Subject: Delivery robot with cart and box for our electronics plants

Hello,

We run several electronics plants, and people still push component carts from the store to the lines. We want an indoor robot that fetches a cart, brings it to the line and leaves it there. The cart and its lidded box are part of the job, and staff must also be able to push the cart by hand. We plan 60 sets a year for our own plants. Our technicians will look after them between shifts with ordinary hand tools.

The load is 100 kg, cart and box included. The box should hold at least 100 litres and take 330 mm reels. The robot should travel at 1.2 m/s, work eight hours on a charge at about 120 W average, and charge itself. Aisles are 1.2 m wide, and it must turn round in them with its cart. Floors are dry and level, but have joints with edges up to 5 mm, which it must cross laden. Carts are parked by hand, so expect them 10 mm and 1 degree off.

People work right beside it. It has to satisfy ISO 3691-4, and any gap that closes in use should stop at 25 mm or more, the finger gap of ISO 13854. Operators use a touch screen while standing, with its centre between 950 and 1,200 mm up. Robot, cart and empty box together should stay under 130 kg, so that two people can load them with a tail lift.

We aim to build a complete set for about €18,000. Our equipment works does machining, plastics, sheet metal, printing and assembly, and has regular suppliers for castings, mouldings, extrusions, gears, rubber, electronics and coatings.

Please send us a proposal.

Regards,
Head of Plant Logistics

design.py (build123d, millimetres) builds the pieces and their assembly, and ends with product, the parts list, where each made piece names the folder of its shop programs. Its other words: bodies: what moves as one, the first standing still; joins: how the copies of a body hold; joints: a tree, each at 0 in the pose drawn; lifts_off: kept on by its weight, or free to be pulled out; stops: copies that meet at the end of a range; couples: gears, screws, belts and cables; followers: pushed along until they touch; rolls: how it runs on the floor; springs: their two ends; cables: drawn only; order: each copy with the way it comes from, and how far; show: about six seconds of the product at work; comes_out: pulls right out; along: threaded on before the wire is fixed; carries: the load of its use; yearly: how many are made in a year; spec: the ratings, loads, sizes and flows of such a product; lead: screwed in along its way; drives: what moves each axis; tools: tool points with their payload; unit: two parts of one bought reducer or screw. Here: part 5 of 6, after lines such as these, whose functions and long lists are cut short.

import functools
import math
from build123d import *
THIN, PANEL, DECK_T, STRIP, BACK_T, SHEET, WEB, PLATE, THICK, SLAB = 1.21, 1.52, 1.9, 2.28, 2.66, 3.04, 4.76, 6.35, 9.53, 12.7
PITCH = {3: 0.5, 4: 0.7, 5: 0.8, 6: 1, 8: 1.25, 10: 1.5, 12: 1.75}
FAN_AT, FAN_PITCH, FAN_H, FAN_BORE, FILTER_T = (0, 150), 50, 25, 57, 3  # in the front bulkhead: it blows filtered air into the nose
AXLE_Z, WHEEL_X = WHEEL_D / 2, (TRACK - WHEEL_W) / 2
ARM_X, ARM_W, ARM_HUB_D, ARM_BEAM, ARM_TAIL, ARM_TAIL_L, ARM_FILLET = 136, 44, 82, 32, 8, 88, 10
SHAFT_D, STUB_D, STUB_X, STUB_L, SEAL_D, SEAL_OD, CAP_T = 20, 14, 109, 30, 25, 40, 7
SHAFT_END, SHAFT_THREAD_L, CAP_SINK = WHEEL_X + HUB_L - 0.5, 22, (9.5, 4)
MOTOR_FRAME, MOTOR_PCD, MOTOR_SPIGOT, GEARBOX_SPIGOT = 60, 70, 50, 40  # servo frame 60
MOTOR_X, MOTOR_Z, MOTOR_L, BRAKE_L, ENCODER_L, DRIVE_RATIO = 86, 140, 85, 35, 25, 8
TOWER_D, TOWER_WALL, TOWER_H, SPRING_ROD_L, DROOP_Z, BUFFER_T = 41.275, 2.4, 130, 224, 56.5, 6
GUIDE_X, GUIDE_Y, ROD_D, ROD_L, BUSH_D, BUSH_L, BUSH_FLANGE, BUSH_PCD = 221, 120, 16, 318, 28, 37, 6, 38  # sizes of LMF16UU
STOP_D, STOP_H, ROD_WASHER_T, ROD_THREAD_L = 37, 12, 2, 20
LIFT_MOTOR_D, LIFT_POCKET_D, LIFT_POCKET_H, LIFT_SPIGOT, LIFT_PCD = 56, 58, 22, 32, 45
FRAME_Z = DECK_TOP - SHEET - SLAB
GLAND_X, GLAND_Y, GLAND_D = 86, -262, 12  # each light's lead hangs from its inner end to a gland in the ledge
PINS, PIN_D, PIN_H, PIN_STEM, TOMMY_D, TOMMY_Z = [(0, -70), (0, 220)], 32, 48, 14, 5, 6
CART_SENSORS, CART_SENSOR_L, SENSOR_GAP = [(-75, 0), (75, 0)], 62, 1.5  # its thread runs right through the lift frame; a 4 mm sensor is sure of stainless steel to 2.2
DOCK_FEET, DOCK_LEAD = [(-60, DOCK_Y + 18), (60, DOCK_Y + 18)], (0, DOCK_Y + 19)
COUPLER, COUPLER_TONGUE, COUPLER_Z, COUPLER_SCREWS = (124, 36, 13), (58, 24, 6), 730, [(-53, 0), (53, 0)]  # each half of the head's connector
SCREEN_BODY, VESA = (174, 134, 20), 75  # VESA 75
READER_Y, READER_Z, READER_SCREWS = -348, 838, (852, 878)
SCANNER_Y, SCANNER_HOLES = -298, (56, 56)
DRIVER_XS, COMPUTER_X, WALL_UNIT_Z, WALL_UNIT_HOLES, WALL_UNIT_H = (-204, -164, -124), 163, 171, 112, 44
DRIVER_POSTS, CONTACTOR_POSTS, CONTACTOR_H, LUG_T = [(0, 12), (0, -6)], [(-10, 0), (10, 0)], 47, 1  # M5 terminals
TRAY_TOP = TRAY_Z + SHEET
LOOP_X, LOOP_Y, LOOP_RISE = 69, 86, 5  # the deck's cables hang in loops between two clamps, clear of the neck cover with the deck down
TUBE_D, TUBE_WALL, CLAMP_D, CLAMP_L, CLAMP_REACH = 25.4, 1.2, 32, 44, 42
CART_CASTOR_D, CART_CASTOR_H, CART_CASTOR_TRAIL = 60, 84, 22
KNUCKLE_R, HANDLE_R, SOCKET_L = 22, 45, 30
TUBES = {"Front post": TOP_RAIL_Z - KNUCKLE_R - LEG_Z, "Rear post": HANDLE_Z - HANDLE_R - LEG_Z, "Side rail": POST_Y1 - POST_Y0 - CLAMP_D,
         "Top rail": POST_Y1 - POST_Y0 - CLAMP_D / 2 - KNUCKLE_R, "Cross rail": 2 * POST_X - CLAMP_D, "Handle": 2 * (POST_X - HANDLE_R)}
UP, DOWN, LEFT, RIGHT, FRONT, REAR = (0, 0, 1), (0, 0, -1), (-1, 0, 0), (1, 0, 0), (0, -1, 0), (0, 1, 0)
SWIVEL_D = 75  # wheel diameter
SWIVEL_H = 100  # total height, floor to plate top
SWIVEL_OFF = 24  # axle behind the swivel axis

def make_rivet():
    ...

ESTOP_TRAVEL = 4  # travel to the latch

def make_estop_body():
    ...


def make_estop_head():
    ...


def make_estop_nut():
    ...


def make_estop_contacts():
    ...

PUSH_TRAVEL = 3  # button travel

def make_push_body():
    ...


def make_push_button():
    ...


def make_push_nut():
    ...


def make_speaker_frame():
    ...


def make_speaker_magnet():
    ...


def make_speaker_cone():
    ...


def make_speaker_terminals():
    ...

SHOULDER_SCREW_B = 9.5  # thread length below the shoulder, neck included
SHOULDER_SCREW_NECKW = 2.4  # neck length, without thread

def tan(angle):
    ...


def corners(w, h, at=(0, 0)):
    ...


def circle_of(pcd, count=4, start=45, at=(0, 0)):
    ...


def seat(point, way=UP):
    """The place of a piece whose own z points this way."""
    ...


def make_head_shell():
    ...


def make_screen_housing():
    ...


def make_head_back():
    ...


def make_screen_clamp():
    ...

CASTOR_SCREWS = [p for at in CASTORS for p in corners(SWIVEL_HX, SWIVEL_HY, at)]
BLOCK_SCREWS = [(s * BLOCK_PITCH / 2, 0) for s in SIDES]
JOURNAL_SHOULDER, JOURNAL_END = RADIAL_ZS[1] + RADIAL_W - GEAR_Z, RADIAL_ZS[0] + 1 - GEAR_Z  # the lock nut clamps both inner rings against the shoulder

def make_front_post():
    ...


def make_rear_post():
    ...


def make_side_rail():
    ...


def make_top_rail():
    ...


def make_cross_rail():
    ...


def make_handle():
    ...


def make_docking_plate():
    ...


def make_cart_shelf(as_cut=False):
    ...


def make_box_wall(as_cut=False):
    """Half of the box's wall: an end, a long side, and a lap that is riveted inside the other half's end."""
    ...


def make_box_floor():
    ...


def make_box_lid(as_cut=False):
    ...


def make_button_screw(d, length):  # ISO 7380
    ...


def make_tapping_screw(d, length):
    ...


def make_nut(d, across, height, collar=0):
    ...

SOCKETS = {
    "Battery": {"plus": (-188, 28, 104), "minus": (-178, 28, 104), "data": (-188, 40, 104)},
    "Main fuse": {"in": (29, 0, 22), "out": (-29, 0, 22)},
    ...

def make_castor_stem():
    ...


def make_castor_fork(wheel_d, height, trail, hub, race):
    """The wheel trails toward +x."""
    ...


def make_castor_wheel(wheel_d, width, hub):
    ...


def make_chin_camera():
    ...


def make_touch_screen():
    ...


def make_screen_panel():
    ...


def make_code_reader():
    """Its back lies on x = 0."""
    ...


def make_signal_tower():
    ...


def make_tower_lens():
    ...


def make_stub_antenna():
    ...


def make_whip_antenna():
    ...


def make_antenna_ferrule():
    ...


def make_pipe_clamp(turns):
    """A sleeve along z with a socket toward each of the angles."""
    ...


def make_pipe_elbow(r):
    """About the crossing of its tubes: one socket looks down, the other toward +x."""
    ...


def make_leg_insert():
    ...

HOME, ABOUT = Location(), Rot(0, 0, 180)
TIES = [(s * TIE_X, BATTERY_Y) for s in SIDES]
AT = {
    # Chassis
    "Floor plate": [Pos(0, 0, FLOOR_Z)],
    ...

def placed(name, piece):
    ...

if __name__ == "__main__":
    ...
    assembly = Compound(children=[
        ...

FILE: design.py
        *placed("Badge screw", make_tapping_screw(2.9, 13)),  # Badge screw
        *placed("Head shell", make_head_shell()),  # Head shell
        *placed("Screen housing", make_screen_housing()),  # Screen housing
        *placed("Head back", make_head_back()),  # Head back
        *placed("Head shell screw", make_tapping_screw(3.5, 13)),  # Head shell screw
        *placed("Head back screw", make_button_screw(4, 10)),  # Head back screw
        *placed("Touch screen", make_touch_screen()),  # Touch screen
        *placed("Screen panel", make_screen_panel()),  # Screen panel
        *placed("Screen clamp", make_screen_clamp()),  # Screen clamp
        *placed("Screen screw", make_button_screw(4, 8)),  # Screen screw
        *placed("Speaker frame", make_speaker_frame()),  # Speaker frame
        *placed("Speaker magnet", make_speaker_magnet()),  # Speaker magnet
        *placed("Speaker cone", make_speaker_cone()),  # Speaker cone
        *placed("Speaker terminals", make_speaker_terminals()),  # Speaker terminals
        *placed("Speaker screw", make_button_screw(3, 10)),  # Speaker screw
        *placed("Speaker nut", make_nut(3, 5.5, 2.4)),  # Speaker nut
        *placed("Chin camera", make_chin_camera()),  # Chin camera
        *placed("Chin screw", make_tapping_screw(2.9, 9.5)),  # Chin screw
        *placed("Code reader", make_code_reader()),  # Code reader
        *placed("Reader screw", make_button_screw(4, 10)),  # Reader screw
        *placed("Stop button body", make_estop_body()),  # Stop button body
        *placed("Stop button", make_estop_head()),  # Stop button
        *placed("Stop button nut", make_estop_nut()),  # Stop button nut
        *placed("Stop button contacts", make_estop_contacts()),  # Stop button contacts
        *placed("Push button body", make_push_body()),  # Push button body
        *placed("Push button", make_push_button()),  # Push button
        *placed("Push button nut", make_push_nut()),  # Push button nut
        *placed("Signal tower", make_signal_tower()),  # Signal tower
        *placed("Signal lens", make_tower_lens()),  # Signal lens
        *placed("Signal tower nut", make_nut(10, 16, 5)),  # Signal tower nut
        *placed("Stub antenna", make_stub_antenna()),  # Stub antenna
        *placed("Whip antenna", make_whip_antenna()),  # Whip antenna
        *placed("Antenna ferrule", make_antenna_ferrule()),  # Antenna ferrule
        *placed("Antenna nut", make_nut(6, 10, 5.2)),  # Antenna nut
        *placed("Front post", make_front_post()),  # Front post
        *placed("Rear post", make_rear_post()),  # Rear post
        *placed("Side rail", make_side_rail()),  # Side rail
        *placed("Top rail", make_top_rail()),  # Top rail
        *placed("Cross rail", make_cross_rail()),  # Cross rail
        *placed("Handle", make_handle()),  # Handle
        *placed("Tee clamp", make_pipe_clamp([0])),  # Tee clamp
        *placed("Corner clamp", make_pipe_clamp([0, 90])),  # Corner clamp
        *placed("Rail elbow", make_pipe_elbow(KNUCKLE_R)),  # Rail elbow
        *placed("Handle elbow", make_pipe_elbow(HANDLE_R)),  # Handle elbow
        *placed("Leg insert", make_leg_insert()),  # Leg insert
        *placed("Cart castor stem", make_castor_stem()),  # Cart castor stem
        *placed("Cart castor fork", make_castor_fork(CART_CASTOR_D, CART_CASTOR_H, CART_CASTOR_TRAIL, 27, 44)),  # Cart castor fork
        *placed("Cart castor wheel", make_castor_wheel(CART_CASTOR_D, 22, 27)),  # Cart castor wheel
        *placed("Docking plate", make_docking_plate()),  # Docking plate
        *placed("Cart shelf", make_cart_shelf()),  # Cart shelf
        *placed("Box floor", make_box_floor()),  # Box floor
        *placed("Box wall", make_box_wall()),  # Box wall
        *placed("Box rivet", make_rivet()),  # Box rivet
        *placed("Box lid", make_box_lid()),  # Box lid
    ])


# ---------------------------------------------------------------- Product

STEEL, DC01, C45, INOX, ALU, ALU_SHEET = "mild steel S235", "steel DC01", "steel C45", "stainless steel 304", "aluminium 6061-T6", "aluminium 5052-H32"
RED, BLACK, GREY, BRIGHT, BLACKENED, SATIN = "#e0281e paint", "#17181c paint", "dark grey paint", "aluminium", "blackened steel", "stainless steel"
BASE_CASTOR = "swivel castor, top plate 77 x 67, 75 x 25 polyurethane, offset 24, 75 kg"
CART_CASTOR = "swivel castor 60 x 22 rubber, stem M10 x 15, 50 kg"
GEARBOX = "right-angle planetary gearbox, frame 60, 8:1, 25 N m, keyed hollow output 14, clamp hub input"
SERVO = "brushless servo motor, frame 60, 24 V 300 W, 0.95 N m, with 0.9 N m spring brake and 10000 count encoder"
LIFT_MOTOR = "brushless planetary gear motor 56 mm, 24 V 150 W, 5:1, 600 rpm, 2.2 N m, with encoder"
THRUST = "thrust ball bearing 51102, 15 x 28 x 9"
PROXIMITY = "inductive proximity sensor M12x1, 4 mm, 24 V 0.2 W"
SCREEN = "open-frame touch screen 8.4 inch, 12 V 7 W, VESA 75"
TOWER_LIGHT = "three-colour LED signal tower 26 mm on a stalk, 24 V 1.5 W"
LOUDSPEAKER = "full-range loudspeaker 52 x 52 x 32, 8 ohm, 5 W"
EMERGENCY_STOP = "emergency stop button 16 mm, 30 mm head, twist release, 2 NC"
PANEL_BUTTON = "panel push button 22 mm, momentary, flush, 5 A"
WHIP = "Wi-Fi whip antenna 200 long, M6 stud"
EDGE_TRIM = "self-adhesive rubber edge trim 6 x 9 for 1.2 mm sheet"
COUPLER_NAME = "keyed modular connector with two coaxial, three shielded data and 20 signal contacts"


def made(folder, material, finish, **more):
    return {"folder": folder, "material": material, "finish": finish, **more}


def unit(name, material, finish, grams, threads=(), **more):
    return {"bought": name, "material": material, "finish": finish, "grams": grams, **({"threads": threads} if threads else {}), **more}


def numbers(vector):
    return [round(v, 5) for v in vector]


def tapped(d, z0, z1, at=((0, 0),), on=Plane.XY, pitch=None):
    return [{"male": False, "d": d, "pitch": pitch or PITCH[d], "from": numbers(on.from_local_coords((x, y, z0))), "to": numbers(on.from_local_coords((x, y, z1)))} for x, y in at]


def stud(d, z0, z1, pitch=None):
    return [{**thread, "male": True} for thread in tapped(d, z0, z1, pitch=pitch)]


def every(*names):
    """All copies of these pieces; a name with a number stands for that copy."""
    return [copy for name in names for copy in ([f"{name}-{k + 1}" for k in range(len(AT[name]))] if name in AT else [name])]


def of_side(k, *names):
    """The copies of the left (1) or right (2) side."""
    return [copy for name in names for copy in every(name)[(k - 1) * len(AT[name]) // 2:k * len(AT[name]) // 2]]


def place_of(copy):
    name, _, number = copy.rpartition("-")
    return AT[name][int(number) - 1]


def axis_of(copy):
    return numbers(place_of(copy).z_axis.direction)


def put(way, travel, *names):
    return {"put": every(*names), "from": list(way), "travel": travel}


def along_axes(travel, *names, sense=1):
    """Steps that bring screws, nuts and the like in along their own axes."""
    steps = []
    for name in names:
        ways = {}
        for copy in every(*name) if isinstance(name, list) else every(name):
            ways.setdefault(tuple(sense * v + 0 for v in axis_of(copy)), []).append(copy)
        steps += [put(way, travel, *copies) for way, copies in ways.items()]
    return steps


def group(name, first, *steps):
    return {"group": name, "steps": [{"put": [first]}, *steps]}


def joined(kind, host, *names):
    return [[copy, host, kind] for copy in every(*names)]


def paired(kind, a, b):
    return [[p, q, kind] for p, q in zip(every(a), every(b))]


def hinge(name, on, at, axis, **more):
    return {"name": name, "type": "hinge", "on": on, "moves": name, "at": numbers(at), "axis": numbers(axis), **more}


def clamped_tubes():
    """Each pipe clamp with each tube that runs through it or ends in it."""
    pairs = []
    for pipe in every(*TUBES):
        for clamp in every("Tee clamp", "Corner clamp", "Rail elbow", "Handle elbow"):
            x, y, z = (place_of(pipe).inverse() * place_of(clamp)).position
            reach = HANDLE_R if "elbow" in clamp else CLAMP_D / 2
            if math.hypot(x, y) < 1 and -reach - 1 < z < TUBES[pipe.rpartition("-")[0]] + reach + 1:
                pairs.append([clamp, pipe, "clamp"])
    return pairs


def drive_steps(k, side):
    """One wheel drive, built on the bench and lifted into its well; the wheel goes on and comes off from the side."""
    out, inward = (LEFT, RIGHT) if k == 1 else (RIGHT, LEFT)
    one = lambda *names: of_side(k, *names)
    rings = list(zip(one("Wheel bearing outer ring"), one("Wheel bearing inner ring")))
    return [group(f"{side} cap", *one("Bearing cap"), put(out, 20, *one("Shaft seal"))),
            group(f"{side} wheel", *one("Wheel hub"), {"put": one("Tyre"), "in_place": "poured"}),  # it is pressed and vulcanised on in a mould
            group(f"{side} drive", ARMS[k], *along_axes(20, one("Pivot bush")),
                  put(out, 60, *rings[0]), put(out, 60, *one("Inner spacer", "Outer spacer")), put(out, 60, *rings[1]), put(out, 120, *one("Wheel shaft")),
                  put(inward, 50, *one("Shaft circlip")), put(REAR, 100, *one("Gearbox key")), put(out, 60, f"@{side} cap"),
                  put(inward, 60, *one("Gearbox", "Gearbox output", "Gearbox input")), put(out, 70, *one("Cap screw")),
                  put(UP, 60, *one("Motor stator", "Motor rotor", "Motor brake", "Motor encoder")), put(UP, 170, *one("Motor screw")),
                  put(UP, 60, *one("Clevis")), put(out, 100, *one("Pivot pin")), *along_axes(20, one("Pivot circlip")),
                  put(REAR, 100, *one("Wheel key"))),
            put(DOWN, 300, f"@{side} drive"), *along_axes(110, *map(one, ("Clevis screw", "Droop buffer", "Droop washer", "Droop nut"))),
            put(out, 100, f"@{side} wheel"), *along_axes(80, one("Wheel washer"), one("Wheel screw"))]


def cart_side_steps(k, side):
    """Two posts with their clamps and castors, joined by three rails."""
    front, rear = 2 * k - 1, 2 * k
    foot = lambda n: [put(DOWN, 40, f"Leg insert-{n}"), put(DOWN, 40, f"Cart castor stem-{n}", f"Cart castor fork-{n}", f"Cart castor wheel-{n}")]
    clamps = lambda n: [put(DOWN, 600, name) for name in (f"Tee clamp-{n + 4}", f"Corner clamp-{n}", f"Tee clamp-{n}")]
    return [group(f"{side} front leg", f"Front post-{k}", *clamps(front), put(UP, 60, f"Rail elbow-{k}"), *foot(front)),
            group(f"{side} cart side", f"Rear post-{k}", put(UP, 400, f"Tee clamp-{k + 8}"), *clamps(rear), put(UP, 60, f"Handle elbow-{k}"), *foot(rear),
                  put(FRONT, 60, f"Side rail-{front}", f"Side rail-{rear}", f"Top rail-{k}"), put(FRONT, 60, f"@{side} front leg"))]


def cart_tier_steps(name, sheet, rails, bearers):
    """A sheet welded to its bearers, and a cross rail clamped to each end of them."""
    ends = [group(f"{name} end {e}", f"Cross rail-{rail}", *[put(RIGHT, 700, f"Tee clamp-{11 + 2 * b + e}") for b in bearers]) for e, rail in enumerate(rails)]
    return [*ends, group(name, sheet, put(FRONT, 500, *[f"Side rail-{5 + b}" for b in bearers]), put(FRONT, 60, f"@{name} end 0"), put(REAR, 60, f"@{name} end 1"))]


HANDS = ((1, "left"), (2, "right"))
ARMS = {1: "Left drive arm-1", 2: "Right drive arm-1"}
CORNERS = list(enumerate(("left front", "left rear", "right front", "right rear"), 1))
CASTOR_SETS = (("Castor", "castor", "chassis", seat((-SWIVEL_OFF, 0, SWIVEL_D / 2 - SWIVEL_H), FRONT)), ("Cart castor", "cart castor", "cart", HOME))  # last: the wheel's axle
CLINCHED = {"Front bulkhead-1": every("Front clinch nut") + every("Panel nut")[:2], "Rear bulkhead-1": every("Rear clinch nut") + every("Panel nut")[2:],
            "Cross member-1": every("Housing nut"), "Equipment tray-1": every("Tray clinch nut"), "Deck top-1": every("Dock bracket nut")}
# One slack screw keeps each upper bush's ring in place; the others go in through the lift frame, when the rods have lined the bushes up
UPPER_BUSH_SCREWS = [every("Upper bush screw")[k::4] for k in range(4)]
BUTTONS = {"head stop": ("Stop button-1", ESTOP_TRAVEL), "rear stop": ("Stop button-2", ESTOP_TRAVEL),
           "go button": ("Push button-1", PUSH_TRAVEL), "reset button": ("Push button-2", PUSH_TRAVEL), "brake release": ("Push button-3", PUSH_TRAVEL)}

# Supply rails
#   Battery, 25.6 V (20 to 29.2), 100 A peak: battery, 60 A fuse within 100 of its plug, isolator, distribution block; 10 mm2 cores, each pole in a grommet
#     of its own. Its BMS tells the computer the charge; the robot docks at 25 %
#   Drive rail, 25.6 V, 38 A rated, 85 A peak: two contactors in series, then 36 mm2 bus bars on the three servo drivers (20 A, 50 A peak, a 30 A fuse in each).
#     Contactor 2 closes first and fills the drivers' capacitors through the 47 ohm resistor, with 0.6 A; contactor 1 follows a second later
#   Charge rail, 29.2 V, 15 A: pads, charge relay (open while it travels), distribution block; 4 mm2 cores, fused at 25 A.
#     The charging socket has a 25 A way of its own on the block, with no relay, so a hand charger wakes a flat pack
#   24 V rail, 5 A: a buck-boost converter, fused at 10 A on the block, holds it from a flat pack to the end of the charge. Only it and the drivers see the pack
#   Power board, 24 V, fused at 5 A: computer 3 A, controller 2 A, fan 0.5 A, and 2.5 A for the safety relay,
#     which feeds scanners, coils, brakes and the drivers' logic (1.6 A); the board's own converter gives 12 V, 2 A to the screen
#   Controller board: 5 V, 1 A for sonars and inertial unit, 3.3 V for its own logic; the computer's USB gives 5 V to cameras and reader
# Motors: driver 1 runs the lift, 2 the left wheel, 3 the right; each motor cable holds three phases and the brake's pair; each encoder goes to its driver.
#   One control cable loops through the drivers with CAN, logic supply, both channels of safe torque off, brake supply and the wheels' encoder signals,
#   so positions are kept through every stop
# Stop circuit, in two channels on the safety relay
#   Emergency stop, by either stop button or either contact edge: torque off, brakes unpowered and shut, both contactors open. It latches until the
#     reset button is pressed, and resets only if both mirror contacts show open contactors
#   Protective stop, by either scanner's OSSDs: the drivers brake on a ramp, then lose torque and brake supply; it drives on by itself when the field is clear
#   Fields: the front scanner guards the way ahead. The rear one guards the cart's whole width in reverse, and the swing of its rear posts in a turn;
#     its Ethernet socket serves only to set these fields
#   Speed: the relay switches the fields by it, and trips over 1.2 m/s forward, over 0.15 m/s in reverse and with the shortest field,
#     and when a turn swings the cart's posts sideways at over 0.15 m/s
#   Brake release: while this button is held, the relay keeps torque off and feeds the brakes, from the pack or the charging socket, so the robot can be pushed
# Controller inputs: sonars, limit switches, cart sensors, inertial unit, go button, relay status. Outputs: signal tower, light strips, charge relay
# A cable that is not a single red or black core holds all the leads of its unit, and ends in keyed plugs
# The fixed runs are bundled and tied to the chassis; ties and plugs are not drawn
PLUS, MINUS, CHARGE_PLUS, CHARGE_MINUS = (6, "red plastic"), (6, "black rubber"), (4, "red plastic"), (4, "black rubber")

THIN_PLUS, THIN_MINUS, FLEX, COAX, DATA = (2.4, "red plastic"), (2.4, "black rubber"), (3.5, "black rubber"), (2.8, "black rubber"), (4, "blue plastic")
WHEEL_POWER, LIFT_POWER, FEEDBACK, SIGNAL, SAFETY = (8, "orange plastic"), (6, "orange plastic"), (5, "green plastic"), (3, "grey plastic"), (3.5, "yellow plastic")
UNDER_FRAME, LOOP_FOOT = FRAME_Z - LOOP_RISE, round(TRAY_TOP + LOOP_RISE)


def socket(end):
    copy, _, name = end.partition(": ")
    return (place_of(copy) * Pos(*SOCKETS[copy.rpartition("-")[0]][name or "lead"])).position


def cable_run(body, points, radius):
    """Points and directions along a chain of straights, bent to this radius at each corner."""
    points = [Vector(p) for p in points]
    ways = [(b - a).normalized() for a, b in zip(points, points[1:])]
    marks = [(points[0], ways[0])]
    for p, a, b in zip(points[1:], ways, ways[1:]):
        back = radius * tan(a.get_angle(b) / 2)
        marks += [(q, way) for q, way in ((p - a * back, a), (p + b * back, b)) if (q - marks[-1][0]).length > 1]
    return [[body, numbers(p), numbers(way)] for p, way in [*marks, (points[-1], ways[-1])]]


def cable(kind, start, end, *turns, moving=(), loop=()):
    """moving: a body and the turns on it; a free loop hangs between the last of these and the first turn on the chassis, through the marks of loop."""
    d, finish = kind
    runs = [(moving[0], [socket(start), *moving[1:]]), ("chassis", [*turns, socket(end)])] if moving else [("chassis", [socket(start), *turns, socket(end)])]
    first, *rest = (cable_run(body, points, 3.1 * d) for body, points in runs)
    return {"d": d, "finish": finish, "through": sum(rest, [*first, *loop])}


def light_loop(side):
    """The slack of a light's lead curls behind the mast: 112 long, it bends on 14 or more over the skirt's whole travel"""
    marks = (("skirt", (102, -261, 341), (-0.4, 0.9, 0.2)), ("skirt", (88, -246, 335), (-0.6, 0.2, -0.7)), ("chassis", (84, -262, 298), (0.2, -0.3, -0.9)))
    return [[body, [side * x, y, z], numbers(Vector(side * u, v, w).normalized())] for body, (x, y, z), (u, v, w) in marks]


CABLES = [
    # Battery and drive rail
    cable(PLUS, "Battery-1: plus", "Main fuse-1: in", (-188, 264, 184), (-213, 264, 159)),
    cable(PLUS, "Main fuse-1: out", "Isolator-1: in", (-212, 206, 180), (-188, 182, 180), (-188, 52, 180), (-176, 40, 180), (-176, 12, 180), (-176, 12, 238)),
    cable(PLUS, "Isolator-1: out", "Distribution block-1: plus battery", (-176, -12, 238), (-176, -10, 200)),
    cable(MINUS, "Battery-1: minus", "Distribution block-1: minus battery", (-178, 264, 184), (-202, 264, 160), (-202, 248, 144), (-188, 234, 144),
          (-188, 76, 144), (-188, 54, 166), (-170, 36, 166), (-170, 22, 180), (-170, -10, 180)),
    cable(PLUS, "Distribution block-1: plus drives", "Terminal screw-4", (-176, -22, 200), (-162, -22, 214), (-162, -22, 298), (-162, 0, 320)),
    cable(PLUS, "Terminal screw-3", "Terminal screw-1", (-205, 0, 342), (-205, -55, 342)),
    cable(PLUS, "Terminal screw-2", "Bus bar screw-3", (-160, -54, 322), (-160, -34, 302), (-160, -34, 220), (-160, -134, 220), (-76, -134, 220),
          (-76, -134, 180), (-76, -182, 180), (-76, -200, 198), (-92, -216, 198), (-106, -216, 184)),
    cable(MINUS, "Distribution block-1: minus drives", "Bus bar screw-6", (-122, -22, 180), (-122, -60, 142), (-78, -60, 142), (-78, -216, 142),
          (-100, -216, 164)),
    # Motors, brakes and encoders
    cable(WHEEL_POWER, "Motor stator-1", "Servo driver-2: motor", (-140, -110, 174), (-86, -110, 174), (-86, -212, 174), (-86, -252, 134), (-164, -252, 134),
          moving=("left arm", (-140, 0, 208))),
    cable(WHEEL_POWER, "Motor stator-2", "Servo driver-3: motor", (140, -110, 174), (74, -110, 174), (74, -184, 174), (12, -184, 112), (-94, -290, 112),
          (-124, -260, 112), (-124, -238, 134), moving=("right arm", (140, 0, 208))),
    cable(LIFT_POWER, "Lift motor-1: motor", "Servo driver-1: motor", (-46, 72, 124), (-46, 72, 174), (-46, -128, 174), (-46, -128, 134), (-88, -128, 134),
          (-88, -260, 134), (-204, -260, 134)),
    cable(FEEDBACK, "Motor encoder-1", "Servo driver-2: encoder", (-120, 92, 288), (-120, 92, 238), (-122, 50, 238), (-122, -128, 238), (-122, -128, 182),
          (-84, -128, 182), (-84, -226, 182), (-132, -226, 182), (-132, -226, 216), (-164, -226, 216),
          moving=("left arm", (-120, 0, 288))),
    cable(FEEDBACK, "Motor encoder-2", "Servo driver-3: encoder", (120, 92, 288), (120, 92, 246), (122, 50, 246), (122, -140, 246), (-80, -140, 246),
          (-80, -140, 208), (-80, -246, 208), (-124, -246, 216),
          moving=("right arm", (120, 0, 288))),
    cable(FEEDBACK, "Lift motor-1: encoder", "Servo driver-1: encoder", (-42, 60, 124), (-42, -116, 124), (-42, -116, 168), (-74, -116, 168), (-74, -230, 168),
          (-172, -230, 168), (-172, -230, 216), (-204, -230, 216)),
    cable(SIGNAL, "Controller board-1: CAN", "Servo driver-3: control A", (164, -30, 318), (164, -92, 318), (-18, -92, 318), (-18, -92, 240), (-18, -144, 240),
          (-76, -144, 240), (-76, -144, 220), (-76, -220, 220), (-90, -220, 206), (-124, -220, 206)),
    cable(FEEDBACK, "Servo driver-3: control B", "Servo driver-2: control B", (-124, -240, 198), (-164, -240, 198)),
    cable(FEEDBACK, "Servo driver-2: control A", "Servo driver-1: control A", (-164, -240, 206), (-204, -240, 206)),
    # Charging
    cable(CHARGE_PLUS, "Charge lug-2", "Charge relay-1: in", (20, 288, 94), (20, 96, 94), (20, 96, 126), (-124, 96, 126), (-124, 96, 318), (-84, 96, 318)),
    cable(CHARGE_PLUS, "Charge relay-1: out", "Distribution block-1: plus pads", (-84, 84, 318), (-84, -36, 318), (-154, -36, 318), (-154, -36, 220),
          (-174, -36, 200)),
    cable(CHARGE_MINUS, "Charge lug-1", "Distribution block-1: minus pads", (-20, 288, 94), (-20, 76, 94), (-86, 76, 94), (-86, 76, 180), (-124, 76, 180),
          (-124, -36, 180)),
    cable(FLEX, "Charge relay-1: coil", "Controller board-1: charge relay", (-68, 90, 322), (220, 90, 322), (220, -54, 322)),
    cable(CHARGE_PLUS, "Charging socket-1: plus", "Distribution block-1: plus socket", (-190, -55, 238), (-190, -49, 200)),
    cable(CHARGE_MINUS, "Charging socket-1: minus", "Distribution block-1: minus socket", (-182, -45, 238), (-182, -49, 180)),
    cable(SIGNAL, "Battery-1: data", "Computer-1: battery", (-188, 276, 138), (-188, 94, 138), (-122, 94, 138), (-122, -56, 138), (82, -56, 138),
          (82, -56, 162), (82, -126, 162), (82, -126, 142), (82, -208, 142), (178, -208, 142), (190, -208, 130)),
    # The 24 V rail and its fused branches
    cable(THIN_PLUS, "Distribution block-1: plus power board", "Converter-1: plus in", (-160, -62, 200), (-160, -28, 200), (-160, -28, 316), (-160, 70, 316),
          (-188, 70, 316)),
    cable(THIN_PLUS, "Converter-1: plus out", "Power board-1: plus", (-188, 32, 320), (-148, 32, 320), (-148, -94, 320)),
    cable(THIN_MINUS, "Distribution block-1: minus power board", "Converter-1: minus in", (-156, -62, 180), (-156, -62, 212), (-156, -18, 212),
          (-156, -18, 308), (-156, 70, 308), (-180, 70, 308)),
    cable(THIN_MINUS, "Converter-1: minus out", "Power board-1: minus", (-180, 32, 312), (-144, 32, 312), (-144, -94, 312)),
    cable(FLEX, "Power board-1: controller", "Controller board-1: supply", (-68, -90, 322), (-68, -64, 322), (144, -64, 322), (154, -54, 322), (164, -54, 312)),
    cable(FLEX, "Power board-1: safety relay", "Safety relay-1: supply", (-68, -102, 322), (98, -102, 322), (98, -86, 306)),
    cable(FLEX, "Power board-1: computer", "Computer-1: supply", (-68, -114, 320), (-68, -90, 320), (-26, -90, 320), (-26, -90, 238), (62, -90, 238),
          (62, -136, 238), (62, -136, 194), (86, -136, 194), (86, -136, 170), (86, -216, 170), (172, -216, 170), (172, -216, 130)),
    cable(FLEX, "Power board-1: fan", "Fan-1", (-144, -122, 316), (-144, -94, 316), (-34, -94, 316), (-34, -94, 238), (-58, -94, 238), (-58, -94, 150),
          (-58, -134, 150)),
    # Stop circuit
    cable(SAFETY, "Stop button contacts-2", "Safety relay-1: rear stop", (192, 172, 230), (192, 172, 184), (192, 100, 184), (152, 100, 184), (152, 100, 326),
          (152, -86, 326), (110, -86, 326)),
    cable(SAFETY, "Bumper-1", "Safety relay-1: front bumper", (0, -312, 52), (76, -312, 52), (76, -312, 126), (76, -94, 126), (52, -94, 126), (52, -94, 250),
          (26, -94, 250), (26, -94, 312), (92, -94, 312), (102, -104, 312), (122, -104, 312), (122, -138, 312)),
    cable(SAFETY, "Rear bumper-1", "Safety relay-1: rear bumper", (0, 320, 52), (0, 320, 94), (0, 98, 94), (86, 98, 94), (86, 98, 254), (122, 98, 254),
          (122, 98, 328), (122, -78, 328), (122, -86, 320)),
    cable(SAFETY, "Scanner-1: safety", "Safety relay-1: scanner", (-72, -276, 136), (-72, -196, 136), (-72, -196, 160), (-72, -172, 160), (-72, -172, 132),
          (-72, -132, 132), (-72, -132, 162), (-72, -84, 162), (-72, -84, 254), (-30, -84, 254), (-30, -84, 318), (-30, -92, 326), (-30, -138, 326),
          (134, -138, 326)),
    cable(SAFETY, "Scanner-2: safety", "Safety relay-1: rear scanner", (82, 332, 136), (102, 312, 136), (186, 312, 136), (186, 90, 136), (186, 90, 254),
          (158, 90, 254), (158, 90, 288), (134, 90, 288), (134, -62, 288), (134, -62, 312), (134, -86, 312)),
    cable(SAFETY, "Safety relay-1: coil 1", "Contactor-1: coil", (74, -86, 326), (-160, -86, 326), (-160, -54, 326), (-160, -54, 302)),
    cable(SAFETY, "Safety relay-1: coil 2", "Contactor-2: coil", (86, -86, 330), (-140, -86, 330), (-140, 0, 330), (-140, 0, 302)),
    cable(SIGNAL, "Safety relay-1: status", "Controller board-1: safety relay", (146, -86, 310), (146, -12, 310), (164, 6, 310)),
    cable(FEEDBACK, "Safety relay-1: drives", "Servo driver-1: control B", (86, -138, 318), (-24, -138, 318), (-24, -100, 318), (-24, -100, 246),
          (-72, -100, 246), (-72, -100, 214), (-72, -170, 214), (-72, -186, 198), (-72, -246, 198), (-204, -246, 198)),
    cable(SAFETY, "Push button body-3", "Safety relay-1: release", (-188, 50, 238), (-188, 102, 238), (-160, 102, 238), (-160, 102, 312), (-62, 102, 312),
          (-62, -138, 312), (74, -138, 312)),
    # Deck
    cable(SIGNAL, "Cart sensor-1", "Controller board-1: cart 1", (52, LOOP_Y, LOOP_FOOT), (52, 73, 276), (52, 73, 316), (164, 73, 316), (164, 54, 316),
          moving=("deck", (-75, 0, 364), (-75, -40, 364), (-75, -40, UNDER_FRAME), (52, -40, UNDER_FRAME), (52, LOOP_Y, UNDER_FRAME))),
    cable(SIGNAL, "Cart sensor-2", "Controller board-1: cart 2", (76, LOOP_Y, LOOP_FOOT), (76, 64, 276), (142, 64, 276), (142, 64, 310), (164, 42, 310),
          moving=("deck", (75, 0, 364), (75, 40, 364), (75, 40, UNDER_FRAME), (76, LOOP_Y, UNDER_FRAME))),
    cable(SIGNAL, "Light strip-1", "Controller board-1: light 1", (-86, -263.2, 286.2), (-86, -258, 251.4), (-86, -258, 220), (-64, -258, 220),
          (-64, -172, 220), (-72, -164, 220), (-72, -110, 220), (-72, -110, 252), (-22, -110, 252), (-22, -90, 252), (-22, -90, 298), (-22, -70, 298),
          (142, -70, 298), (142, -70, 318), (142, -30, 318), (220, -30, 318),
          moving=("skirt", (-104, -291, 330)), loop=light_loop(-1)),
    cable(SIGNAL, "Light strip-2", "Controller board-1: light 2", (86, -263.2, 286.2), (86, -258, 251.4), (86, -258, 230), (86, -172, 230), (86, -172, 210),
          (86, -76, 210), (86, -76, 256), (86, -96, 256), (34, -96, 256), (34, -96, 308), (200, -96, 308), (200, -42, 308), (220, -42, 308),
          moving=("skirt", (104, -291, 330)), loop=light_loop(1)),
    cable(DATA, "Dock camera-1", "Computer-1: dock camera", (58, LOOP_Y, LOOP_FOOT), (58, 70, 276), (58, 70, 304), (114, 76, 304), (126, 76, 292),
          (126, 90, 278), (126, 90, 158), (126, -140, 158), (86, -140, 158), (86, -140, 130), (86, -212, 130), (86, -212, 158), (136, -212, 158),
          (136, -212, 130),
          moving=("deck", (*DOCK_LEAD, UNDER_FRAME), (58, DOCK_LEAD[1], UNDER_FRAME), (58, LOOP_Y, UNDER_FRAME))),
    # Sensors of the base
    cable(DATA, "Controller board-1: computer", "Computer-1: controller", (164, -18, 324), (164, -96, 324), (20, -96, 324), (20, -96, 240), (20, -140, 240),
          (58, -140, 240), (58, -140, 212), (86, -140, 212), (86, -140, 178), (86, -212, 178), (154, -212, 178), (154, -212, 130)),
    cable(DATA, "Scanner-1: Ethernet", "Computer-1: scanner", (118, -276, 135), (118, -240, 130)),
    cable(SIGNAL, "Inertial unit-1", "Controller board-1: inertial unit", (0, -130, 318), (184, -130, 318), (184, -42, 318), (164, -42, 318)),
    cable(SIGNAL, "Limit switch-1", "Controller board-1: limit 1", (220, 198, 134), (190, 198, 134), (190, 98, 134), (190, 98, 252), (164, 98, 252),
          (164, 98, 326), (164, 30, 326)),
    cable(SIGNAL, "Limit switch-2", "Controller board-1: limit 2", (220, 198, 200), (184, 198, 200), (184, 198, 180), (184, 104, 180), (164, 104, 180),
          (164, 104, 330), (164, 18, 330)),
    cable(SIGNAL, "Twin sonar-1", "Controller board-1: sonar 1", (-124, -290, 136), (-78, -290, 136), (-78, -276, 136), (-78, -266, 126), (-78, -84, 126),
          (-58, -84, 126), (-58, -84, 250), (-22, -84, 250), (-22, -84, 294), (-22, -62, 294), (132, -62, 294), (132, -26, 294), (132, -26, 318),
          (220, -26, 318), (220, -6, 318)),
    cable(SIGNAL, "Twin sonar-2", "Controller board-1: sonar 2", (124, -204, 136), (78, -204, 136), (78, -84, 136), (78, -84, 248), (20, -84, 248),
          (20, -84, 290), (20, -62, 290), (130, -62, 290), (130, 6, 290), (130, 6, 310), (220, 6, 310)),
    cable(SIGNAL, "Round sonar-1", "Controller board-1: sonar 3", (246, 182, 188), (188, 182, 188), (188, 102, 188), (168, 102, 188), (168, 102, 308),
          (168, 18, 308), (220, 18, 308)),
    cable(SIGNAL, "Round sonar-2", "Controller board-1: sonar 4", (-246, 182, 188), (-180, 182, 188), (-180, 108, 188), (160, 108, 188), (160, 108, 308),
          (200, 108, 308), (200, 30, 308), (220, 30, 308)),
    cable(SIGNAL, "Round sonar-3", "Controller board-1: sonar 5", (112, 322, 176), (144, 322, 176), (154, 312, 176), (186, 312, 176), (186, 94, 176),
          (186, 94, 252), (164, 94, 252), (164, 94, 316), (220, 94, 316), (220, 42, 316)),
    cable(SIGNAL, "Round sonar-4", "Controller board-1: sonar 6", (-112, 322, 206), (150, 322, 206), (186, 286, 206), (186, 180, 206), (186, 180, 184),
          (186, 122, 184), (160, 122, 184), (160, 102, 184), (160, 102, 312), (160, 74, 312), (220, 74, 312), (220, 54, 312)),
    # Mast
    cable(DATA, "Mast camera-1", "Computer-1: mast camera", (0, -350, 650), (54, -350, 650), (54, -350, 394), (64, -350, 384), (64, -330, 364), (64, -330, 212),
          (78, -316, 212), (78, -208, 212), (118, -208, 212)),
    cable(DATA, "Neck socket-1: chin camera", "Computer-1: chin camera", (58, -345, 380), (86, -344, 330), (86, -344, 212), (86, -248, 212), (136, -248, 212)),
    cable(DATA, "Neck socket-1: reader", "Computer-1: reader", (-58, -345, 380), (-86, -344, 330), (-86, -344, 300), (80, -344, 300), (80, -344, 240),
          (80, -208, 240), (154, -208, 240), (154, -208, 212)),
    cable(DATA, "Neck socket-1: video", "Computer-1: screen", (34, -345, 380), (62, -344, 330), (62, -344, 306), (62, -336, 298), (62, -336, 250),
          (90, -336, 250), (90, -208, 250), (172, -208, 250), (172, -208, 212)),
    cable(COAX, "Neck socket-1: 4G", "Computer-1: 4G", (-40, -345, 380), (-68, -344, 330), (-68, -344, 300), (-68, -324, 300), (-68, -324, 264),
          (-68, -204, 264), (190, -204, 264), (190, -204, 212)),
    cable(COAX, "Neck socket-1: Wi-Fi", "Computer-1: Wi-Fi", (40, -345, 380), (68, -344, 330), (68, -344, 300), (68, -324, 300), (68, -324, 264),
          (68, -208, 264), (208, -208, 264), (208, -208, 212)),
    cable(FLEX, "Neck socket-1: speaker", "Computer-1: speaker", (28, -345, 380), (56, -344, 330), (56, -344, 300), (56, -320, 300), (86, -320, 300),
          (86, -320, 216), (86, -210, 216), (208, -210, 216), (208, -210, 130)),
    cable(FLEX, "Neck socket-1: screen", "Power board-1: screen", (-34, -345, 380), (-62, -344, 330), (-62, -344, 300), (-62, -320, 300), (-62, -320, 220),
          (-86, -320, 220), (-86, -132, 220), (-86, -132, 252), (-86, -98, 252), (-32, -98, 252), (-32, -98, 318), (-32, -126, 318), (-68, -126, 318)),
    cable(SAFETY, "Neck socket-1: stop", "Safety relay-1: head stop", (-52, -345, 380), (-80, -344, 330), (-80, -344, 304), (-80, -318, 304), (-80, -318, 252),
          (-80, -172, 252), (72, -172, 252), (72, -172, 218), (72, -100, 218), (72, -100, 250), (22, -100, 250), (22, -100, 312), (98, -100, 312),
          (98, -138, 312)),
    cable(SAFETY, "Neck socket-1: reset", "Safety relay-1: reset", (52, -345, 380), (80, -344, 330), (80, -344, 294), (80, -320, 294), (80, -320, 246),
          (80, -172, 246), (80, -172, 222), (80, -100, 222), (80, -100, 254), (28, -100, 254), (28, -100, 300), (110, -100, 300), (110, -100, 324),
          (110, -138, 324)),
    cable(FLEX, "Neck socket-1: tower", "Controller board-1: signal tower", (-46, -345, 380), (-74, -344, 330), (-74, -344, 306), (-74, -336, 298),
          (-74, -336, 208), (-74, -180, 208), (74, -180, 208), (74, -90, 208), (74, -90, 252), (18, -90, 252), (18, -90, 314), (18, -62, 314), (196, -62, 314),
          (196, -18, 314), (220, -18, 314)),
    cable(SIGNAL, "Neck socket-1: go", "Controller board-1: go button", (46, -345, 380), (74, -344, 330), (74, -344, 298), (74, -318, 298), (74, -318, 218),
          (74, -178, 218), (88, -164, 218), (88, -84, 218), (88, -84, 252), (24, -84, 252), (24, -84, 318), (76, -84, 318), (76, -6, 318), (164, -6, 318)),
    # Head
    cable(DATA, "Code reader-1", "Neck plug-1: reader", (-58, -348, 865), (-58, -348, 830), (-58, -358, 800)),
    cable(SAFETY, "Stop button contacts-1", "Neck plug-1: stop", (-65, -356, 930), (-52, -358, 890)),
    cable(FLEX, "Signal tower-1", "Neck plug-1: tower", (-77, -312, 1140), (-60, -322, 1040), (-60, -326, 1000), (-46, -358, 940)),
    cable(COAX, "Stub antenna-1", "Neck plug-1: 4G", (0, -312, 1140), (-18, -312, 1100), (-18, -326, 1000), (-18, -358, 960), (-40, -358, 900)),
    cable(FLEX, "Touch screen-1: supply", "Neck plug-1: screen", (-8, -344, 1000), (-8, -346, 880), (-34, -358, 830)),
    cable(DATA, "Chin camera-1", "Neck plug-1: chin camera", (64, -360, 882), (64, -334, 864), (64, -334, 830), (58, -358, 790)),
    cable(SAFETY, "Push button body-2", "Neck plug-1: reset", (46, -360, 916), (46, -360, 880), (52, -358, 860)),
    cable(SIGNAL, "Push button body-1", "Neck plug-1: go", (40, -360, 962), (40, -360, 860), (46, -358, 840)),
    cable(COAX, "Whip antenna-1", "Neck plug-1: Wi-Fi", (77, -312, 1140), (60, -322, 1040), (60, -326, 1000), (56, -346, 970), (40, -346, 930), (40, -346, 830),
          (40, -358, 800)),
    cable(DATA, "Touch screen-1: video", "Neck plug-1: video", (8, -344, 1000), (8, -346, 900), (34, -358, 850)),
    cable(FLEX, "Speaker terminals-1", "Neck plug-1: speaker", (0, -372, 880), (0, -360, 868), (28, -358, 830)),
]

product = {
    "name": "Rack-carrying factory delivery robot",
    "yearly": 60,
    "pieces": {
        "Floor plate": made("floor_plate", STEEL, GREY, threads=tapped(6, 0, PLATE, TIES) + tapped(8, 0, PLATE, CASTOR_SCREWS)),
        "Front bulkhead": made("front_bulkhead", STEEL, GREY),
        "Rear bulkhead": made("rear_bulkhead", STEEL, GREY),
        "Cross member": made("cross_member", STEEL, GREY),
        "Mast gusset": made("mast_gusset", STEEL, GREY),
        "Mast plate": made("mast_plate", STEEL, GREY),
        "Bumper carrier": made("bumper_carrier", STEEL, GREY),
        "Spring tower": made("spring_tower", STEEL, GREY),
        "Tower cap": made("tower_cap", STEEL, GREY, threads=tapped(10, 0, SLAB)),
        "Battery tray": made("battery_tray", STEEL, GREY),
        "Front clinch nut": {"bought": "CLINCH M4"},
        "Rear clinch nut": {"bought": "CLINCH M4"},
        "Panel nut": {"bought": "CLINCH M6"},
        "Housing nut": {"bought": "CLINCH M6"},
        "Bulkhead grommet": unit("rubber grommet for a 30 mm hole, 30 x 24, 3 mm panel", "rubber", "black rubber", 3.4, flexible=True),
        "Floor grommet": unit("rubber grommet for a 16 mm hole, 16 x 12, 6.4 mm panel", "rubber", "black rubber", 1.9, flexible=True),
        "Castor plate": unit(BASE_CASTOR, "zinc steel", "zinc steel", 153),
        "Castor fork": unit(BASE_CASTOR, "zinc steel", "zinc steel", 194),
        "Castor wheel": unit(BASE_CASTOR, "rubber", "#2a2a2c plastic", 87),
        "Castor screw": {"bought": "ISO4762 M8x10"},
        "Bumper": unit("self-adhesive foam safety contact edge 22 x 32, 450 long, 24 V", "rubber", "black rubber", 160),
        "Rear bumper": unit("self-adhesive foam safety contact bumper 40 x 75, 450 long, 24 V", "rubber", "black rubber", 420),
        "Wheel sill": made("wheel_sill", STEEL, "zinc steel"),
        "Sill screw": {"bought": "ISO4762 M8x12"},
        "Mudguard": made("mudguard", "PETG", "black plastic"),
        "Mudguard screw": {"bought": "ISO7380 M4x10"},
        "Left drive arm": made("left_drive_arm", ALU, BRIGHT),
        "Right drive arm": made("right_drive_arm", ALU, BRIGHT),
        "Pivot bush": unit("flanged sintered bush 12 x 18 x 12, flange 24 x 3", "sintered bronze", "bronze", 15),
        "Clevis": made("clevis", ALU, BRIGHT),
        "Clevis screw": {"bought": "ISO4762 M5x65"},
        "Pivot pin": made("pivot_pin", C45, BLACKENED),
        "Pivot circlip": unit("shaft circlip DIN 471 12 x 1, groove 11.5 x 1.1", "spring steel", "blackened steel", 0.5, flexible=True),
        "Wheel bearing outer ring": {"bought": "BEARING 6204"},
        "Wheel bearing inner ring": {"bought": "BEARING 6204"},
        "Inner spacer": made("inner_spacer", C45, BLACKENED),
        "Outer spacer": made("outer_spacer", C45, BLACKENED),
        "Wheel shaft": made("wheel_shaft", C45, BLACKENED, threads=tapped(8, SHAFT_END - STUB_X, SHAFT_END - STUB_X - SHAFT_THREAD_L)),
        "Shaft circlip": unit("shaft circlip DIN 471 20 x 1.2, groove 19 x 1.3", "spring steel", "blackened steel", 1.3, flexible=True),
        "Gearbox key": unit("parallel key DIN6885 A 5 x 5 x 20, steel C45", "steel C45", "bright steel", 3.7),
        "Wheel key": unit("parallel key DIN6885 A 6 x 6 x 25, steel C45", "steel C45", "bright steel", 6.7),
        "Bearing cap": made("bearing_cap", ALU, BRIGHT),
        "Shaft seal": unit("rotary shaft seal 25 x 40 x 7, type A, nbr", "rubber", "black rubber", 11.8),
        "Cap screw": {"bought": "ISO4762 M5x55"},
        "Wheel hub": made("wheel_hub", ALU, BRIGHT),
        "Tyre": made("tyre", "rubber NR", "black rubber"),
        "Wheel washer": made("wheel_washer", C45, BLACKENED),
        "Wheel screw": {"bought": "ISO4762 M8x25"},
        "Gearbox": unit(GEARBOX, "aluminium", "aluminium", 950, tapped(5, ARM_X - MOTOR_X, ARM_X - MOTOR_X - 12, circle_of(MOTOR_PCD))
                        + tapped(5, 0, -12, circle_of(MOTOR_PCD), Plane((0, MOTOR_Z - AXLE_Z, 0), RIGHT, REAR))),
        "Gearbox output": unit(GEARBOX, "steel", "bright steel", 330),
        "Gearbox input": unit(GEARBOX, "steel", "bright steel", 120),
        "Motor stator": unit(SERVO, "aluminium", "black paint", 800),
        "Motor rotor": unit(SERVO, "steel", "bright steel", 380),
        "Motor brake": unit(SERVO, "steel", "dark grey paint", 380),
        "Motor encoder": unit(SERVO, "PA6", "black plastic", 70),
        "Motor screw": {"bought": "ISO4762 M5x16"},
        "Spring": made("spring", "spring steel", BLACKENED),
        "Spring seat": made("spring_seat", C45, BLACKENED, threads=tapped(10, -6, 6)),
        "Seat nut": {"bought": "ISO4035 M10"},
        "Spring rod": {"bought": f"ROD M10x{SPRING_ROD_L}"},
        "Tower nut": {"bought": "ISO4035 M10"},
        "Droop buffer": made("droop_buffer", "rubber NR", "black rubber"),
        "Droop washer": {"bought": "ISO7089 M10"},
        "Droop nut": {"bought": "ISO7040 M10"},
        "Bump pad": {"bought": "FOOT 20x4"},
        "Lift housing": made("lift_housing", ALU, BRIGHT),
        "Housing screw": {"bought": "ISO4762 M6x40"},
        "Lift bearing outer ring": {"bought": "BEARING 6001"},
        "Lift bearing inner ring": {"bought": "BEARING 6001"},
        "Thrust housing washer": unit(THRUST, "bearing steel 100Cr6", "ground steel", 8.9),
        "Thrust balls": unit(THRUST, "bearing steel 100Cr6", "bright steel", 6),
        "Thrust shaft washer": unit(THRUST, "bearing steel 100Cr6", "ground steel", 9.1),
        "Lift screw": made("lift_screw", C45, BLACKENED, threads=stud(10, JOURNAL_END - 3, JOURNAL_END - 18)),
        "Lift gear": made("lift_gear", C45, BLACKENED),
        "Gear key": unit("parallel key DIN6885 A 5 x 5 x 12, steel C45", "steel C45", "bright steel", 2.1),
        "Journal nut": {"bought": "ISO7040 M10"},
        "Lift motor": unit(LIFT_MOTOR, "steel", "black paint", 1550, tapped(4, 0, -10, circle_of(LIFT_PCD))),
        "Lift motor shaft": unit(LIFT_MOTOR, "steel", "bright steel", 52),
        "Lift motor screw": {"bought": "ISO10642 M4x16"},
        "Lift pinion": made("lift_pinion", C45, BLACKENED),
        "Pinion set screw": {"bought": "ISO4026 M4x6"},
        "Gear guard": made("gear_guard", "PETG", "yellow plastic"),
        "Guard screw": {"bought": "ISO4762 M4x45"},
        "Lift nut": made("lift_nut", "phosphor bronze", "bronze"),
        "Shoulder screw": unit("shoulder screw 6 x 10, M5, ISO 7379, 12.9", "alloy steel 12.9", BLACKENED, 5.9, stud(5, -SHOULDER_SCREW_NECKW, -SHOULDER_SCREW_B)),
        "Nut seat": made("nut_seat", C45, BLACKENED),
        "Nut tube": made("nut_tube", ALU, BRIGHT),
        "Tube screw": {"bought": "ISO10642 M5x20"},
        "Ball bush": unit("self-aligning linear ball bush 16 x 28 x 37, flanged, 1 degree, 774 N", "bearing steel", "bright steel", 120),
        "Bush screw": {"bought": "ISO4762 M4x8"},
        "Upper bush screw": {"bought": "ISO4762 M4x12"},
        "Bush ring": made("bush_ring", STEEL, "zinc steel"),
        "Guide rod": unit("hardened and ground linear shaft 16 h6 x 318, one end tapped M8, with set screw groove", "hardened shaft steel", "ground steel", 500, tapped(8, -ROD_L, ROD_THREAD_L - ROD_L)),
        "Rod flange": made("rod_flange", ALU, BRIGHT),
        "Rod screw": {"bought": "ISO10642 M5x20"},
        "Stop washer": unit("large or penny washer M8, 24 x 2, zinc steel", "zinc steel", "zinc steel", 6.2),
        "Stop washer screw": {"bought": "ISO7380 M8x16"},
        "Stop collar": made("stop_collar", C45, BLACKENED),
        "Collar set screw": {"bought": "ISO4026 M6x10"},
        "Limit switch": unit(PROXIMITY, "brass", "nickel", 28, stud(12, -1, -42, 1)),
        "Limit switch nut": unit("hex lock nut M12x1, 15 across flats, 2.5 high", "brass", "nickel", 2, tapped(12, 0, 2.5, pitch=1)),
        "Lift frame": made("lift_frame", ALU, BRIGHT, threads=tapped(10, 0, SLAB, PINS) + tapped(12, 0, SLAB, CART_SENSORS, pitch=1)),
        "Deck top": made("deck_top", ALU_SHEET, BLACK),
        "Deck dome": made("deck_dome", "PETG", "black plastic"),
        "Deck glide": unit("self-adhesive hard PVC edge channel 5 x 8 for 3 mm sheet, 80 long", "PVC", "black plastic", 2.1),
        "Deck rim": made("deck_rim", DC01, BLACK),
        "Deck skirt": made("deck_skirt", DC01, BLACK),
        "Rear edge trim": unit(f"{EDGE_TRIM}, 740 long", "rubber", "black rubber", 42),
        "Side edge trim": unit(f"{EDGE_TRIM}, 80 long", "rubber", "black rubber", 4.6),
        "Deck screw": {"bought": "ISO7380 M5x12", "finish": "blackened steel"},
        "Pad block": made("pad_block", "ABS", "black plastic"),
        "Deck pad": made("deck_pad", "rubber NR", "black rubber"),
        "Locating pin": made("locating_pin", C45, BLACKENED, threads=stud(10, -3, -14)),
        "Cart sensor": unit(f"{PROXIMITY}, {CART_SENSOR_L} long", "brass", "nickel", 36, stud(12, -1, 5 - CART_SENSOR_L, 1)),
        "Cart sensor nut": unit("hex lock nut M12x1, 15 across flats, 2.5 high", "brass", "nickel", 2, tapped(12, 0, 2.5, pitch=1)),
        "Light diffuser": made("light_diffuser", "acrylic", "#e2b4ff plastic"),
        "Light strip": unit("sleeved LED strip, violet, 24 V 2 W, 180 long", "PVC", "#c070ff plastic", 8),
        "Dock bracket": made("dock_bracket", INOX, SATIN),
        "Dock bracket screw": {"bought": "ISO7380 M4x8"},
        "Dock bracket nut": {"bought": "CLINCH M4"},
        "Dock camera": unit("USB depth camera 90 x 25 x 25, 5 V 2 W", "aluminium", "black paint", 72, tapped(4, 0, 8, [(-22.5, 0), (22.5, 0)])),
        "Dock camera screw": {"bought": "ISO7380 M4x8"},
        "Deck grommet": unit("rubber grommet for a 16 mm hole, 16 x 12, 3 mm panel", "rubber", "black rubber", 1.5, flexible=True),
        "Deck cable clamp": unit("self-adhesive flat cable clamp 50 x 14, foam lined", "PA6", "white plastic", 2),
        "Tray cable clamp": unit("self-adhesive flat cable clamp 50 x 14, foam lined", "PA6", "white plastic", 2),
        "Battery": unit("LiFePO4 battery pack 25.6 V 40 Ah, 100 A peak, with BMS protection, thermistor and RS-485 charge gauge", "ABS", "#24406e plastic", 9800),
        "Battery bar": made("battery_bar", STEEL, "zinc steel"),
        "Tie rod": {"bought": "ROD M6x174"},
        "Tie nut": {"bought": "ISO7040 M6"},
        "Scanner plate": made("scanner_plate", ALU, BRIGHT),
        "Rear scanner plate": made("rear_scanner_plate", ALU, BRIGHT),
        "Scanner": unit("safety laser scanner, 270 degrees, 24 V 6 W, two OSSD outputs, switched fields, Ethernet", "PC", "black plastic", 500, tapped(5, 0, 9, corners(*SCANNER_HOLES))),
        "Scanner screw": {"bought": "ISO10642 M5x12"},
        "Scanner plate screw": {"bought": "ISO4762 M5x12"},
        "Driver plate": made("driver_plate", ALU_SHEET, BRIGHT),
        "Servo driver": unit("servo driver 24 V (18 to 36), 20 A, 50 A peak, fused, CANopen, with logic supply, safe torque off and safe brake output", "aluminium", "black paint", 280,
                             tapped(5, WALL_UNIT_H + 4, WALL_UNIT_H - 5, DRIVER_POSTS)),
        "Driver screw": {"bought": "ISO7380 M4x12"},
        "Bus bar": made("bus_bar", "copper", "nickel"),
        "Bus bar screw": {"bought": "ISO7380 M5x10"},
        "Computer": unit("fanless computer 24 V 25 W with Wi-Fi, 4G modem and audio amplifier", "aluminium", "dark grey paint", 900),
        "Computer screw": {"bought": "ISO7380 M4x8"},
        "Tray standoff": unit("male-female hexagon standoff M4 x 8 + 8, 7 across flats, brass", "brass", "brass", 3, stud(4, -1.05, -8) + tapped(4, 8, 1.5)),
        "Equipment tray": made("equipment_tray", ALU_SHEET, BRIGHT),
        "Tray screw": {"bought": "ISO7380 M4x8"},
        "Tray grommet": unit("rubber grommet for a 30 mm hole, 30 x 24, 3 mm panel", "rubber", "black rubber", 3.4, flexible=True),
        "Contactor": unit("sealed DC contactor 100 A with mirror contact, coil 24 V 2 W", "PA6", "black plastic", 190, tapped(5, CONTACTOR_H, CONTACTOR_H - 9, CONTACTOR_POSTS)),
        "Precharge resistor": unit("wirewound precharge resistor 47 ohm 15 W with M5 lugs", "ceramic", "white plastic", 14),
        "Terminal screw": {"bought": "ISO7380 M5x8"},
        "Distribution block": unit("panel-mounted two-pole distribution block 125 A, five shrouded ways at the back, three with blade fuses at the front", "PA6", "grey plastic", 130,
                                   tapped(4, 0, 8, BLOCK_SCREWS)),
        "Block screw": {"bought": "ISO7380 M4x10"},
        "Converter": unit("buck-boost DC-DC converter, 18 to 36 V in, 24 V 5 A out, potted", "aluminium", "aluminium", 150),
        "Main fuse": unit("MIDI fuse 60 A 32 V in its covered holder", "PA6", "black plastic", 60),
        "Holder screw": {"bought": "ISO7380 M4x10"},
        "Charge relay": unit("power relay 40 A, coil 24 V 1.5 W", "PA6", "black plastic", 40),
        "Inertial unit": unit("inertial sensor unit, serial, 5 V 0.3 W", "aluminium", "orange paint", 45),
        "Safety relay": unit("programmable two-channel safety relay 24 V 5 W, with speed monitor, delayed outputs and contactor feedback", "PA6", "yellow plastic", 190),
        "Unit screw": {"bought": "ISO7380 M4x10"},
        "Tray clinch nut": {"bought": "CLINCH M4"},
        "Board standoff": unit("male-female hexagon standoff M3 x 8 + 6, 5.5 across flats, brass", "brass", "brass", 1.8, stud(3, -0.75, -6) + tapped(3, 8, 2)),
        "Power board": made("power_board", "FR4", "green"),
        "Controller board": made("controller_board", "FR4", "green"),
        "Board screw": {"bought": "ISO7380 M3x6"},
        "Charge block": made("charge_block", "PA12", "black plastic"),
        "Charge block screw": {"bought": "ISO7380 M5x16"},
        "Charge pad": made("charge_pad", "copper", "nickel"),
        "Charge pad screw": {"bought": "ISO10642 M4x16"},
        "Charge pad nut": {"bought": "ISO10511 M4"},
        "Lug screw": {"bought": "ISO10642 M5x16"},
        "Charge lug": unit("angled crimp ring lug M5 for 4 mm2, tinned", "copper", "tin", 3.5),
        "Lug nut": {"bought": "ISO7040 M5"},
        "Neck cover": made("neck_cover", DC01, RED),
        "Neck screw": {"bought": "ISO7380 M4x8"},
        "Skirt rest": unit("self-adhesive rubber edge trim 6.5 x 9 for 1.5 mm sheet, 8 long", "rubber", "black rubber", 0.5),
        "Ledge plate": made("ledge_plate", ALU_SHEET, RED),
        "Ledge screw": {"bought": "ISO7380 M4x10"},
        "Ledge gland": unit("cable gland M12x1.5 for 3 to 6.5 mm", "PA6", "black plastic", 3.5, stud(GLAND_D, -8, 0, 1.5)),
        "Gland nut": unit("lock nut M12x1.5 for a cable gland, 17 across flats, 5 high", "PA6", "black plastic", 0.8, tapped(GLAND_D, 0, 5, pitch=1.5)),
        "Left front shell": made("left_front_shell", "ABS", RED),
        "Right front shell": made("right_front_shell", "ABS", RED),
        "Front skirt": made("front_skirt", "ABS", RED),
        "Slot shelf": made("slot_shelf", "ABS", RED),
        "Slot wall": made("slot_wall", "ABS", RED),
        "Seam strap": made("seam_strap", "ABS", "red plastic"),
        "Sonar holder": made("sonar_holder", "ABS", "black plastic"),
        "Twin sonar": unit("twin-eye ultrasonic sensor, 5 V 0.1 W", "ABS", "black plastic", 14),
        "Sonar screw": {"bought": "TAPPING 2.9x9.5"},
        "Rear shell": made("rear_shell", "ABS", RED),
        "Round sonar": unit("ultrasonic sensor in a push-in rubber sleeve for an 18 mm hole, 5 V 0.1 W", "rubber", "black rubber", 10),
        "Shell block": made("shell_block", "ABS", "black plastic"),
        "Cover insert": {"bought": "INSERT M5x8"},
        "Cover screw": {"bought": "ISO7380 M5x10"},
        "Left panel": made("left_panel", DC01, RED),
        "Service recess": made("service_recess", "PETG", "black plastic"),
        "Right panel": made("right_panel", DC01, RED),
        "Panel screw": {"bought": "ISO7380 M6x10", "finish": "blackened steel"},
        "Fan": unit("axial fan 60 x 60 x 25, 24 V 2 W, 38 m3/h, with M4 inserts", "PBT-GF30", "black plastic", 60, tapped(4, 0, FAN_H, corners(FAN_PITCH, FAN_PITCH))),
        "Fan screw": {"bought": "ISO7380 M4x12"},
        "Finger guard": made("finger_guard", INOX, SATIN),
        "Fan filter": unit("fan filter 60 x 60 with foam mat", "PA6", "black plastic", 12),
        "Filter screw": {"bought": "ISO7380 M4x10"},
        "Isolator": unit("battery isolator switch 100 A 48 V with terminal boots, 22 mm bush", "PA6", "black plastic", 120, stud(22, 0, 8, 1)),
        "Isolator nut": unit("hex lock nut M22x1, 26 across flats, 2.5 high", "brass", "nickel", 4, tapped(22, 0, 2.5, pitch=1)),
        "Charging socket": unit("keyed two-pole charging socket 30 A 48 V with cap, 22 mm bush", "PA6", "black plastic", 25, stud(22, 0, -14, 1)),
        "Charging socket nut": unit("hex lock nut M22x1, 26 across flats, 2.5 high", "brass", "nickel", 4, tapped(22, 0, 2.5, pitch=1)),
        "Spine": made("spine", ALU, BRIGHT),
        "Spine bolt": {"bought": "ISO7380 M8x35"},
        "Mast back": made("mast_back", ALU_SHEET, RED),
        "Mast back screw": {"bought": "ISO7380 M4x10"},
        "Camera cradle": made("camera_cradle", "PETG", "black plastic"),
        "Cradle screw": {"bought": "TAPPING 3.5x13"},
        "Mast camera": unit("USB depth camera 165 x 30 x 34, 5 V 2.4 W", "ABS", "black plastic", 230),
        "Mast window": made("mast_window", "acrylic", "black plastic"),
        "Neck socket": unit(f"socket of a {COUPLER_NAME}", "PC", "grey plastic", 70, tapped(4, COUPLER[2], 2, COUPLER_SCREWS)),
        "Neck socket screw": {"bought": "ISO7380 M4x12"},
        "Neck plug": unit(f"plug of a {COUPLER_NAME}", "PC", "grey plastic", 70),
        "Neck plug screw": {"bought": "ISO7380 M4x20"},
        "Mast cover": made("mast_cover", "ABS", RED),
        "Lower mast block": made("lower_mast_block", "ABS", "black plastic"),
        "Lower block screw": {"bought": "ISO4762 M4x16"},
        "Upper mast block": made("upper_mast_block", "ABS", "black plastic"),
        "Mast block screw": {"bought": "TAPPING 3.5x13"},
        "Window screw": {"bought": "TAPPING 2.9x9.5", "finish": "blackened steel"},
        "Badge": made("badge", INOX, SATIN),
        "Badge screw": {"bought": "TAPPING 2.9x13", "finish": "blackened steel"},
        "Head shell": made("head_shell", "PA12", RED),
        "Screen housing": made("screen_housing", "PA12", RED),
        "Head back": made("head_back", ALU_SHEET, RED),
        "Head shell screw": {"bought": "TAPPING 3.5x13"},
        "Head back screw": {"bought": "ISO7380 M4x10"},
        "Touch screen": unit(SCREEN, "glass", "#26262c plastic", 520, tapped(4, -SCREEN_BODY[2], 8 - SCREEN_BODY[2], corners(VESA, VESA))),
        "Screen panel": unit(SCREEN, "glass", "white plastic", 55),
        "Screen clamp": made("screen_clamp", ALU_SHEET, BRIGHT),
        "Screen screw": {"bought": "ISO7380 M4x8"},
        "Speaker frame": unit(LOUDSPEAKER, "zinc steel", "zinc steel", 67),
        "Speaker magnet": unit(LOUDSPEAKER, "hard ferrite", "black ferrite", 37),
        "Speaker cone": unit(LOUDSPEAKER, "paper", "black paper", 1.4, flexible=True),
        "Speaker terminals": unit(LOUDSPEAKER, "tinned brass on fibre board", "tin", 0.4),
        "Speaker screw": {"bought": "ISO7380 M3x10", "finish": "blackened steel"},
        "Speaker nut": {"bought": "ISO4032 M3"},
        "Chin camera": unit("USB stereo camera bar 152 x 19 x 24, 5 V 2 W", "ABS", "black plastic", 90),
        "Chin screw": {"bought": "TAPPING 2.9x9.5"},
        "Code reader": unit("USB bar code and badge reader, 5 V 1 W", "ABS", "black plastic", 110, tapped(4, 0, -9, [(0, z - READER_Z) for z in READER_SCREWS], Plane.YZ)),
        "Reader screw": {"bought": "ISO7380 M4x10"},
        "Stop button body": unit(EMERGENCY_STOP, "pa6", "black plastic", 5, stud(16, -9.5, -0.5, 1)),
        "Stop button": unit(EMERGENCY_STOP, "pa6", "red plastic", 6),
        "Stop button nut": unit(EMERGENCY_STOP, "pa6", "grey plastic", 1.5, tapped(16, -5.9, -2, pitch=1)),
        "Stop button contacts": unit(EMERGENCY_STOP, "pa6", "grey plastic", 5),
        "Push button body": unit(PANEL_BUTTON, "stainless steel 304", "stainless steel", 28.8, stud(22, 0, -16, 1)),
        "Push button": unit(PANEL_BUTTON, "stainless steel 304", "stainless steel", 4.8),
        "Push button nut": unit(PANEL_BUTTON, "nickel brass", "nickel", 5, tapped(22, -2, -5, pitch=1)),
        "Signal tower": unit(TOWER_LIGHT, "PC", "#202422 plastic", 110, stud(10, 0, -14)),
        "Signal lens": unit(TOWER_LIGHT, "PC", "#35e08a plastic", 10),
        "Signal tower nut": {"bought": "ISO4035 M10"},
        "Stub antenna": unit("stub antenna 4G, M6 stud", "ABS", "#f2eed8 plastic", 20, stud(6, 0, -11)),
        "Whip antenna": unit(WHIP, "ABS", "black plastic", 28, stud(6, 0, -11)),
        "Antenna ferrule": unit(WHIP, "brass", "nickel", 12),
        "Antenna nut": {"bought": "ISO4032 M6"},
        "Front post": made("front_post", INOX, SATIN),
        "Rear post": made("rear_post", INOX, SATIN),
        "Side rail": made("side_rail", INOX, SATIN),
        "Top rail": made("top_rail", INOX, SATIN),
        "Cross rail": made("cross_rail", INOX, SATIN),
        "Handle": made("handle", INOX, SATIN),
        "Tee clamp": unit("bolted pipe clamp, tee, for 25.4 tube", "steel", "chrome", 105),

        "Corner clamp": unit("bolted pipe clamp, corner, for 25.4 tube", "steel", "chrome", 165),
        "Rail elbow": unit("bolted pipe clamp, short elbow, for 25.4 tube", "steel", "chrome", 120),
        "Handle elbow": unit("bolted pipe clamp, swept elbow, for 25.4 tube", "steel", "chrome", 160),
        "Leg insert": unit("weld-in threaded tube end M10 for 25.4 x 1.2 tube", "stainless steel 304", "stainless steel", 73, tapped(10, -3, 25)),
        "Cart castor stem": unit(CART_CASTOR, "steel", "blackened steel", 55, stud(10, 0, 15)),
        "Cart castor fork": unit(CART_CASTOR, "steel", "blackened steel", 110),
        "Cart castor wheel": unit(CART_CASTOR, "rubber", "black rubber", 50),
        "Docking plate": made("docking_plate", INOX, SATIN),
        "Cart shelf": made("cart_shelf", INOX, SATIN),
        "Box floor": made("box_floor", INOX, SATIN),
        "Box wall": made("box_wall", INOX, SATIN),
        "Box rivet": unit("stainless blind rivet ISO 15983 4 x 6, dome, A2, grip 1 to 2.5", INOX, SATIN, 1.1, set=True),
        "Box lid": made("box_lid", INOX, SATIN),
    },
